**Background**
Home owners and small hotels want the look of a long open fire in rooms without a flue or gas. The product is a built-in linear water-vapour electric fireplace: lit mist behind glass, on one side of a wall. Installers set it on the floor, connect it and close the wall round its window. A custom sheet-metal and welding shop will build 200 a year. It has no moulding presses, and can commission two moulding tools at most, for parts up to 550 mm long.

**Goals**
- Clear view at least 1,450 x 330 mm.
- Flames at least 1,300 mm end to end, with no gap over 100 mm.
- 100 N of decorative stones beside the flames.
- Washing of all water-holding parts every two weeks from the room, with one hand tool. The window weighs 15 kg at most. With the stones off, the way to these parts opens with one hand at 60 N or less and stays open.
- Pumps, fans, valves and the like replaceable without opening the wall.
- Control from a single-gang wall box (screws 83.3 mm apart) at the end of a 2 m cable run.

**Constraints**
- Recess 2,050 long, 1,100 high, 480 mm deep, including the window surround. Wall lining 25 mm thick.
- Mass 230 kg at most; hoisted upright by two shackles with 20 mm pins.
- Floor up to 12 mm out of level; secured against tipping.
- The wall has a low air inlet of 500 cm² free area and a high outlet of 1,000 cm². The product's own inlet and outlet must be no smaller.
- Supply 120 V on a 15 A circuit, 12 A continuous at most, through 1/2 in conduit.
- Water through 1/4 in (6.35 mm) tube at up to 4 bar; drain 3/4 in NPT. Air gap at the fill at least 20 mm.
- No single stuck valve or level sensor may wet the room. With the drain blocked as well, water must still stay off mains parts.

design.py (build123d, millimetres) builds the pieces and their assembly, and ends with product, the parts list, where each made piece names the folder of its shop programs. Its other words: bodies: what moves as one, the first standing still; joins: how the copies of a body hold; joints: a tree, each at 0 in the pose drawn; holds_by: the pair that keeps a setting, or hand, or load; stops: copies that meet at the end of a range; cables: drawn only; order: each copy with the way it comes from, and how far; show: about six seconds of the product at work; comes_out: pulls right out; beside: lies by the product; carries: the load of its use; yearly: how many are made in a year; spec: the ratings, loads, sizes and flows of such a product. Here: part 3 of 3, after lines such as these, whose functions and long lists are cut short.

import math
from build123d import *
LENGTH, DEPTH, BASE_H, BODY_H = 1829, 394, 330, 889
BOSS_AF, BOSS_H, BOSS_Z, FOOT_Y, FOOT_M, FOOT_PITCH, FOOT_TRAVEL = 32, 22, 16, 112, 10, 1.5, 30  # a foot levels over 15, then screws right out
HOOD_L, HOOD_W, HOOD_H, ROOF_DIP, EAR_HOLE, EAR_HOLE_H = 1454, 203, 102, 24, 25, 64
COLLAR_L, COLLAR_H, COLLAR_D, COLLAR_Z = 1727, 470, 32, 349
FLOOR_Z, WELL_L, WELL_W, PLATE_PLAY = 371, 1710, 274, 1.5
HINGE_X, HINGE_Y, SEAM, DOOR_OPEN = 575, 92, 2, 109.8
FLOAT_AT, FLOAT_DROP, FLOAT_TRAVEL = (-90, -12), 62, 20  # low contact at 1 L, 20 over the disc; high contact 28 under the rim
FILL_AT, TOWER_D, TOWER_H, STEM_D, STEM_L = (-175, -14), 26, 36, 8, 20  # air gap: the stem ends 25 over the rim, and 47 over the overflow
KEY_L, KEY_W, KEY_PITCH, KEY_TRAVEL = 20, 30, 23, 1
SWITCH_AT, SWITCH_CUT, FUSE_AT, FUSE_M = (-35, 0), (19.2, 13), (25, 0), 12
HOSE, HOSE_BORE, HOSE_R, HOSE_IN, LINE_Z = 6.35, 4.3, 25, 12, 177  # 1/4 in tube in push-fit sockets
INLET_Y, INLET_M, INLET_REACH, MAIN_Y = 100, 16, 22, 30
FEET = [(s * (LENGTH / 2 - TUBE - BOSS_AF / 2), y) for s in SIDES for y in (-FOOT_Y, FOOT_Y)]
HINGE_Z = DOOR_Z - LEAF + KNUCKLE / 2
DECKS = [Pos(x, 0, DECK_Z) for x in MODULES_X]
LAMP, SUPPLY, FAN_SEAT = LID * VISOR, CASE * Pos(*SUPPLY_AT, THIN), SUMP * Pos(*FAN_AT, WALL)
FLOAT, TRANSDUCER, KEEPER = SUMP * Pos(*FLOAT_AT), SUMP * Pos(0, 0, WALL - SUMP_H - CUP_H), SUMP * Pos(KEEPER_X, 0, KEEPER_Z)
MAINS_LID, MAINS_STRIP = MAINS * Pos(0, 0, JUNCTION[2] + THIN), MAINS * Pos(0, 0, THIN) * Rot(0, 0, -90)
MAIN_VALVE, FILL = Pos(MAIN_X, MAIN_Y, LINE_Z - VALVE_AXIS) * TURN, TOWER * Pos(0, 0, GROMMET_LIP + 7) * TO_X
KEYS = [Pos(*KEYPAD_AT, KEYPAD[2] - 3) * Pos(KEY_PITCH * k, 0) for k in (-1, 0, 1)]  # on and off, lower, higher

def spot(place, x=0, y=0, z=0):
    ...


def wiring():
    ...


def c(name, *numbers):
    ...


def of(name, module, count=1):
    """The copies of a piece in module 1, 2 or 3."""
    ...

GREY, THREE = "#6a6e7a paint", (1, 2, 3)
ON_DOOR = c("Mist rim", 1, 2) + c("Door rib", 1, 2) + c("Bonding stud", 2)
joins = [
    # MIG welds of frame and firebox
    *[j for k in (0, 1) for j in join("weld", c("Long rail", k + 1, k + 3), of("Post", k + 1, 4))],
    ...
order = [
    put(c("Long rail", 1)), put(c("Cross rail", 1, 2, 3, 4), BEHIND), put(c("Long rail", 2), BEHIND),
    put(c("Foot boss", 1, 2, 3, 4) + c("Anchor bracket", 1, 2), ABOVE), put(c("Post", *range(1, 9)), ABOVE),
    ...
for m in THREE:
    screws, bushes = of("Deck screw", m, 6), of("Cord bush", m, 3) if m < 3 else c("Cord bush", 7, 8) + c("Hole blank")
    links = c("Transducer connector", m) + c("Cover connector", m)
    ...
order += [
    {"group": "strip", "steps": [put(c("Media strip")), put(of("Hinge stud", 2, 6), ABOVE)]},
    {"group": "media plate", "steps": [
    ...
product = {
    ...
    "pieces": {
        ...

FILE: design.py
        **{n: {"bought": size} for size, names in {
            "ISO7045 M3x6": ["Board screw"], "TAPPING 3.5x6.5": ["Lid screw"], "TAPPING 3.5x9.5": ["Supply screw"], "TAPPING 2.2x9.5": ["Strip screw"],
            "STANDOFF M3x8": ["Board standoff"], "STUD M4x12": ["Earth stud"], "ISO4032 M4": ["Earth nut"]}.items() for n in names}},

    "bodies": {"frame": c("Long rail"), "rocker": c("Switch rocker"),
               "door": c("Media door") + ON_DOOR + c("Hinge front leaf", *THREE) + of("Hinge stud", 1, 6) + of("Hinge nut", 1, 6) + c("Lock washer", 6) + c("Ring terminal", 6) + c("Earth nut", 6),
               **{f"key {k}": c("Keypad key", k) for k in THREE}, **{f"foot {k}": c("Levelling foot", k) for k in (1, 2, 3, 4)},
               **{f"rotor {m}": c("Fan rotor", m) for m in THREE}, **{f"float {m}": c("Float", m) for m in THREE}},
    "joins": joins,
    "joints": [
        {"name": "door", "type": "hinge", "on": "frame", "moves": "door", "at": [0, HINGE_Y, HINGE_Z], "axis": [-1, 0, 0], "range": [0, DOOR_OPEN],
         "holds_by": c("Hinge rear leaf") + c("Hinge front leaf")},
        # the keys are momentary: the keypad's own springs return them, and the control board keeps the setting
        *[{"name": f"key {k}", "type": "slide", "on": "frame", "moves": f"key {k}", "at": list(spot(p)), "axis": [0, 0, -1], "range": [0, KEY_TRAVEL]} for k, p in zip(THREE, KEYS)],
        *[{"name": f"levelling {k}", "type": "screw", "on": "frame", "moves": f"foot {k}", "at": [x, y, 0], "axis": [0, 0, -1], "pitch": FOOT_PITCH,
           "range": [0, 360 * FOOT_TRAVEL / FOOT_PITCH], "comes_out": True} for k, (x, y) in enumerate(FEET, 1)],
        {"name": "power", "type": "hinge", "on": "frame", "moves": "rocker", "at": list(spot(MAINS_LID, *SWITCH_AT, 1)), "axis": [-1, 0, 0], "range": [0, 20],
         "holds_by": c("Power switch") + c("Switch rocker")},
        *[{"name": f"fan {m}", "type": "hinge", "on": "frame", "moves": f"rotor {m}", "at": list(spot(d * FAN_SEAT)), "axis": [0, 0, 1]} for m, d in zip(THREE, DECKS)],
        *[{"name": f"level {m}", "type": "slide", "on": "frame", "moves": f"float {m}", "at": list(spot(d * FLOAT)), "axis": [0, 0, 1], "range": [0, FLOAT_TRAVEL],
           "holds_by": "load"} for m, d in zip(THREE, DECKS)]],
    "stops": [{"joint": "door", "at": 0, "between": c("Media door") + c("Front ledge")}, {"joint": "door", "at": DOOR_OPEN, "between": c("Media door") + c("Back panel")},
              *[{"joint": f"level {m}", "at": at, "between": c("Float", m) + c("Float switch", m)} for m in THREE for at in (0, FLOAT_TRAVEL)]],
    "cables": wiring(),
    "order": order,
    "beside": c("Wall keypad"),
    "show": [{"move": {"door": 90}, "seconds": 1}, {"move": {"power": 20, **{f"level {m}": 3 for m in THREE}}, "seconds": 0.6}, {"move": {"door": 0}, "seconds": 1},
             {"move": {"key 1": KEY_TRAVEL}, "seconds": 0.3}, {"move": {"key 1": 0}, "light": True, "seconds": 0.5},
             {"move": {f"fan {m}": 2880 for m in THREE}, "seconds": 2.6, "steady": True}],
    "carries": [{"on": c("Media door"), "newtons": 100}],  # a bed of stones, taken off before the door is lifted
    "spec": {"size": [LENGTH, DEPTH + COLLAR_D, BODY_H + HOOD_H], "grams": 204000, "volts": 120, "watts": 720, "mates": [["Drain coupling-1", "3/4 NPT"]],
             "hot": {heater: 220 for heater in c("Heater", *THREE)},
             "flows": [{"of": "water", "bar": 4, "in": [WELL_L / 2 + 5, INLET_Y, LINE_Z], "out": list(spot(d * FILL, STEM_L - 2)), "bore": 4} for d in DECKS]},
}
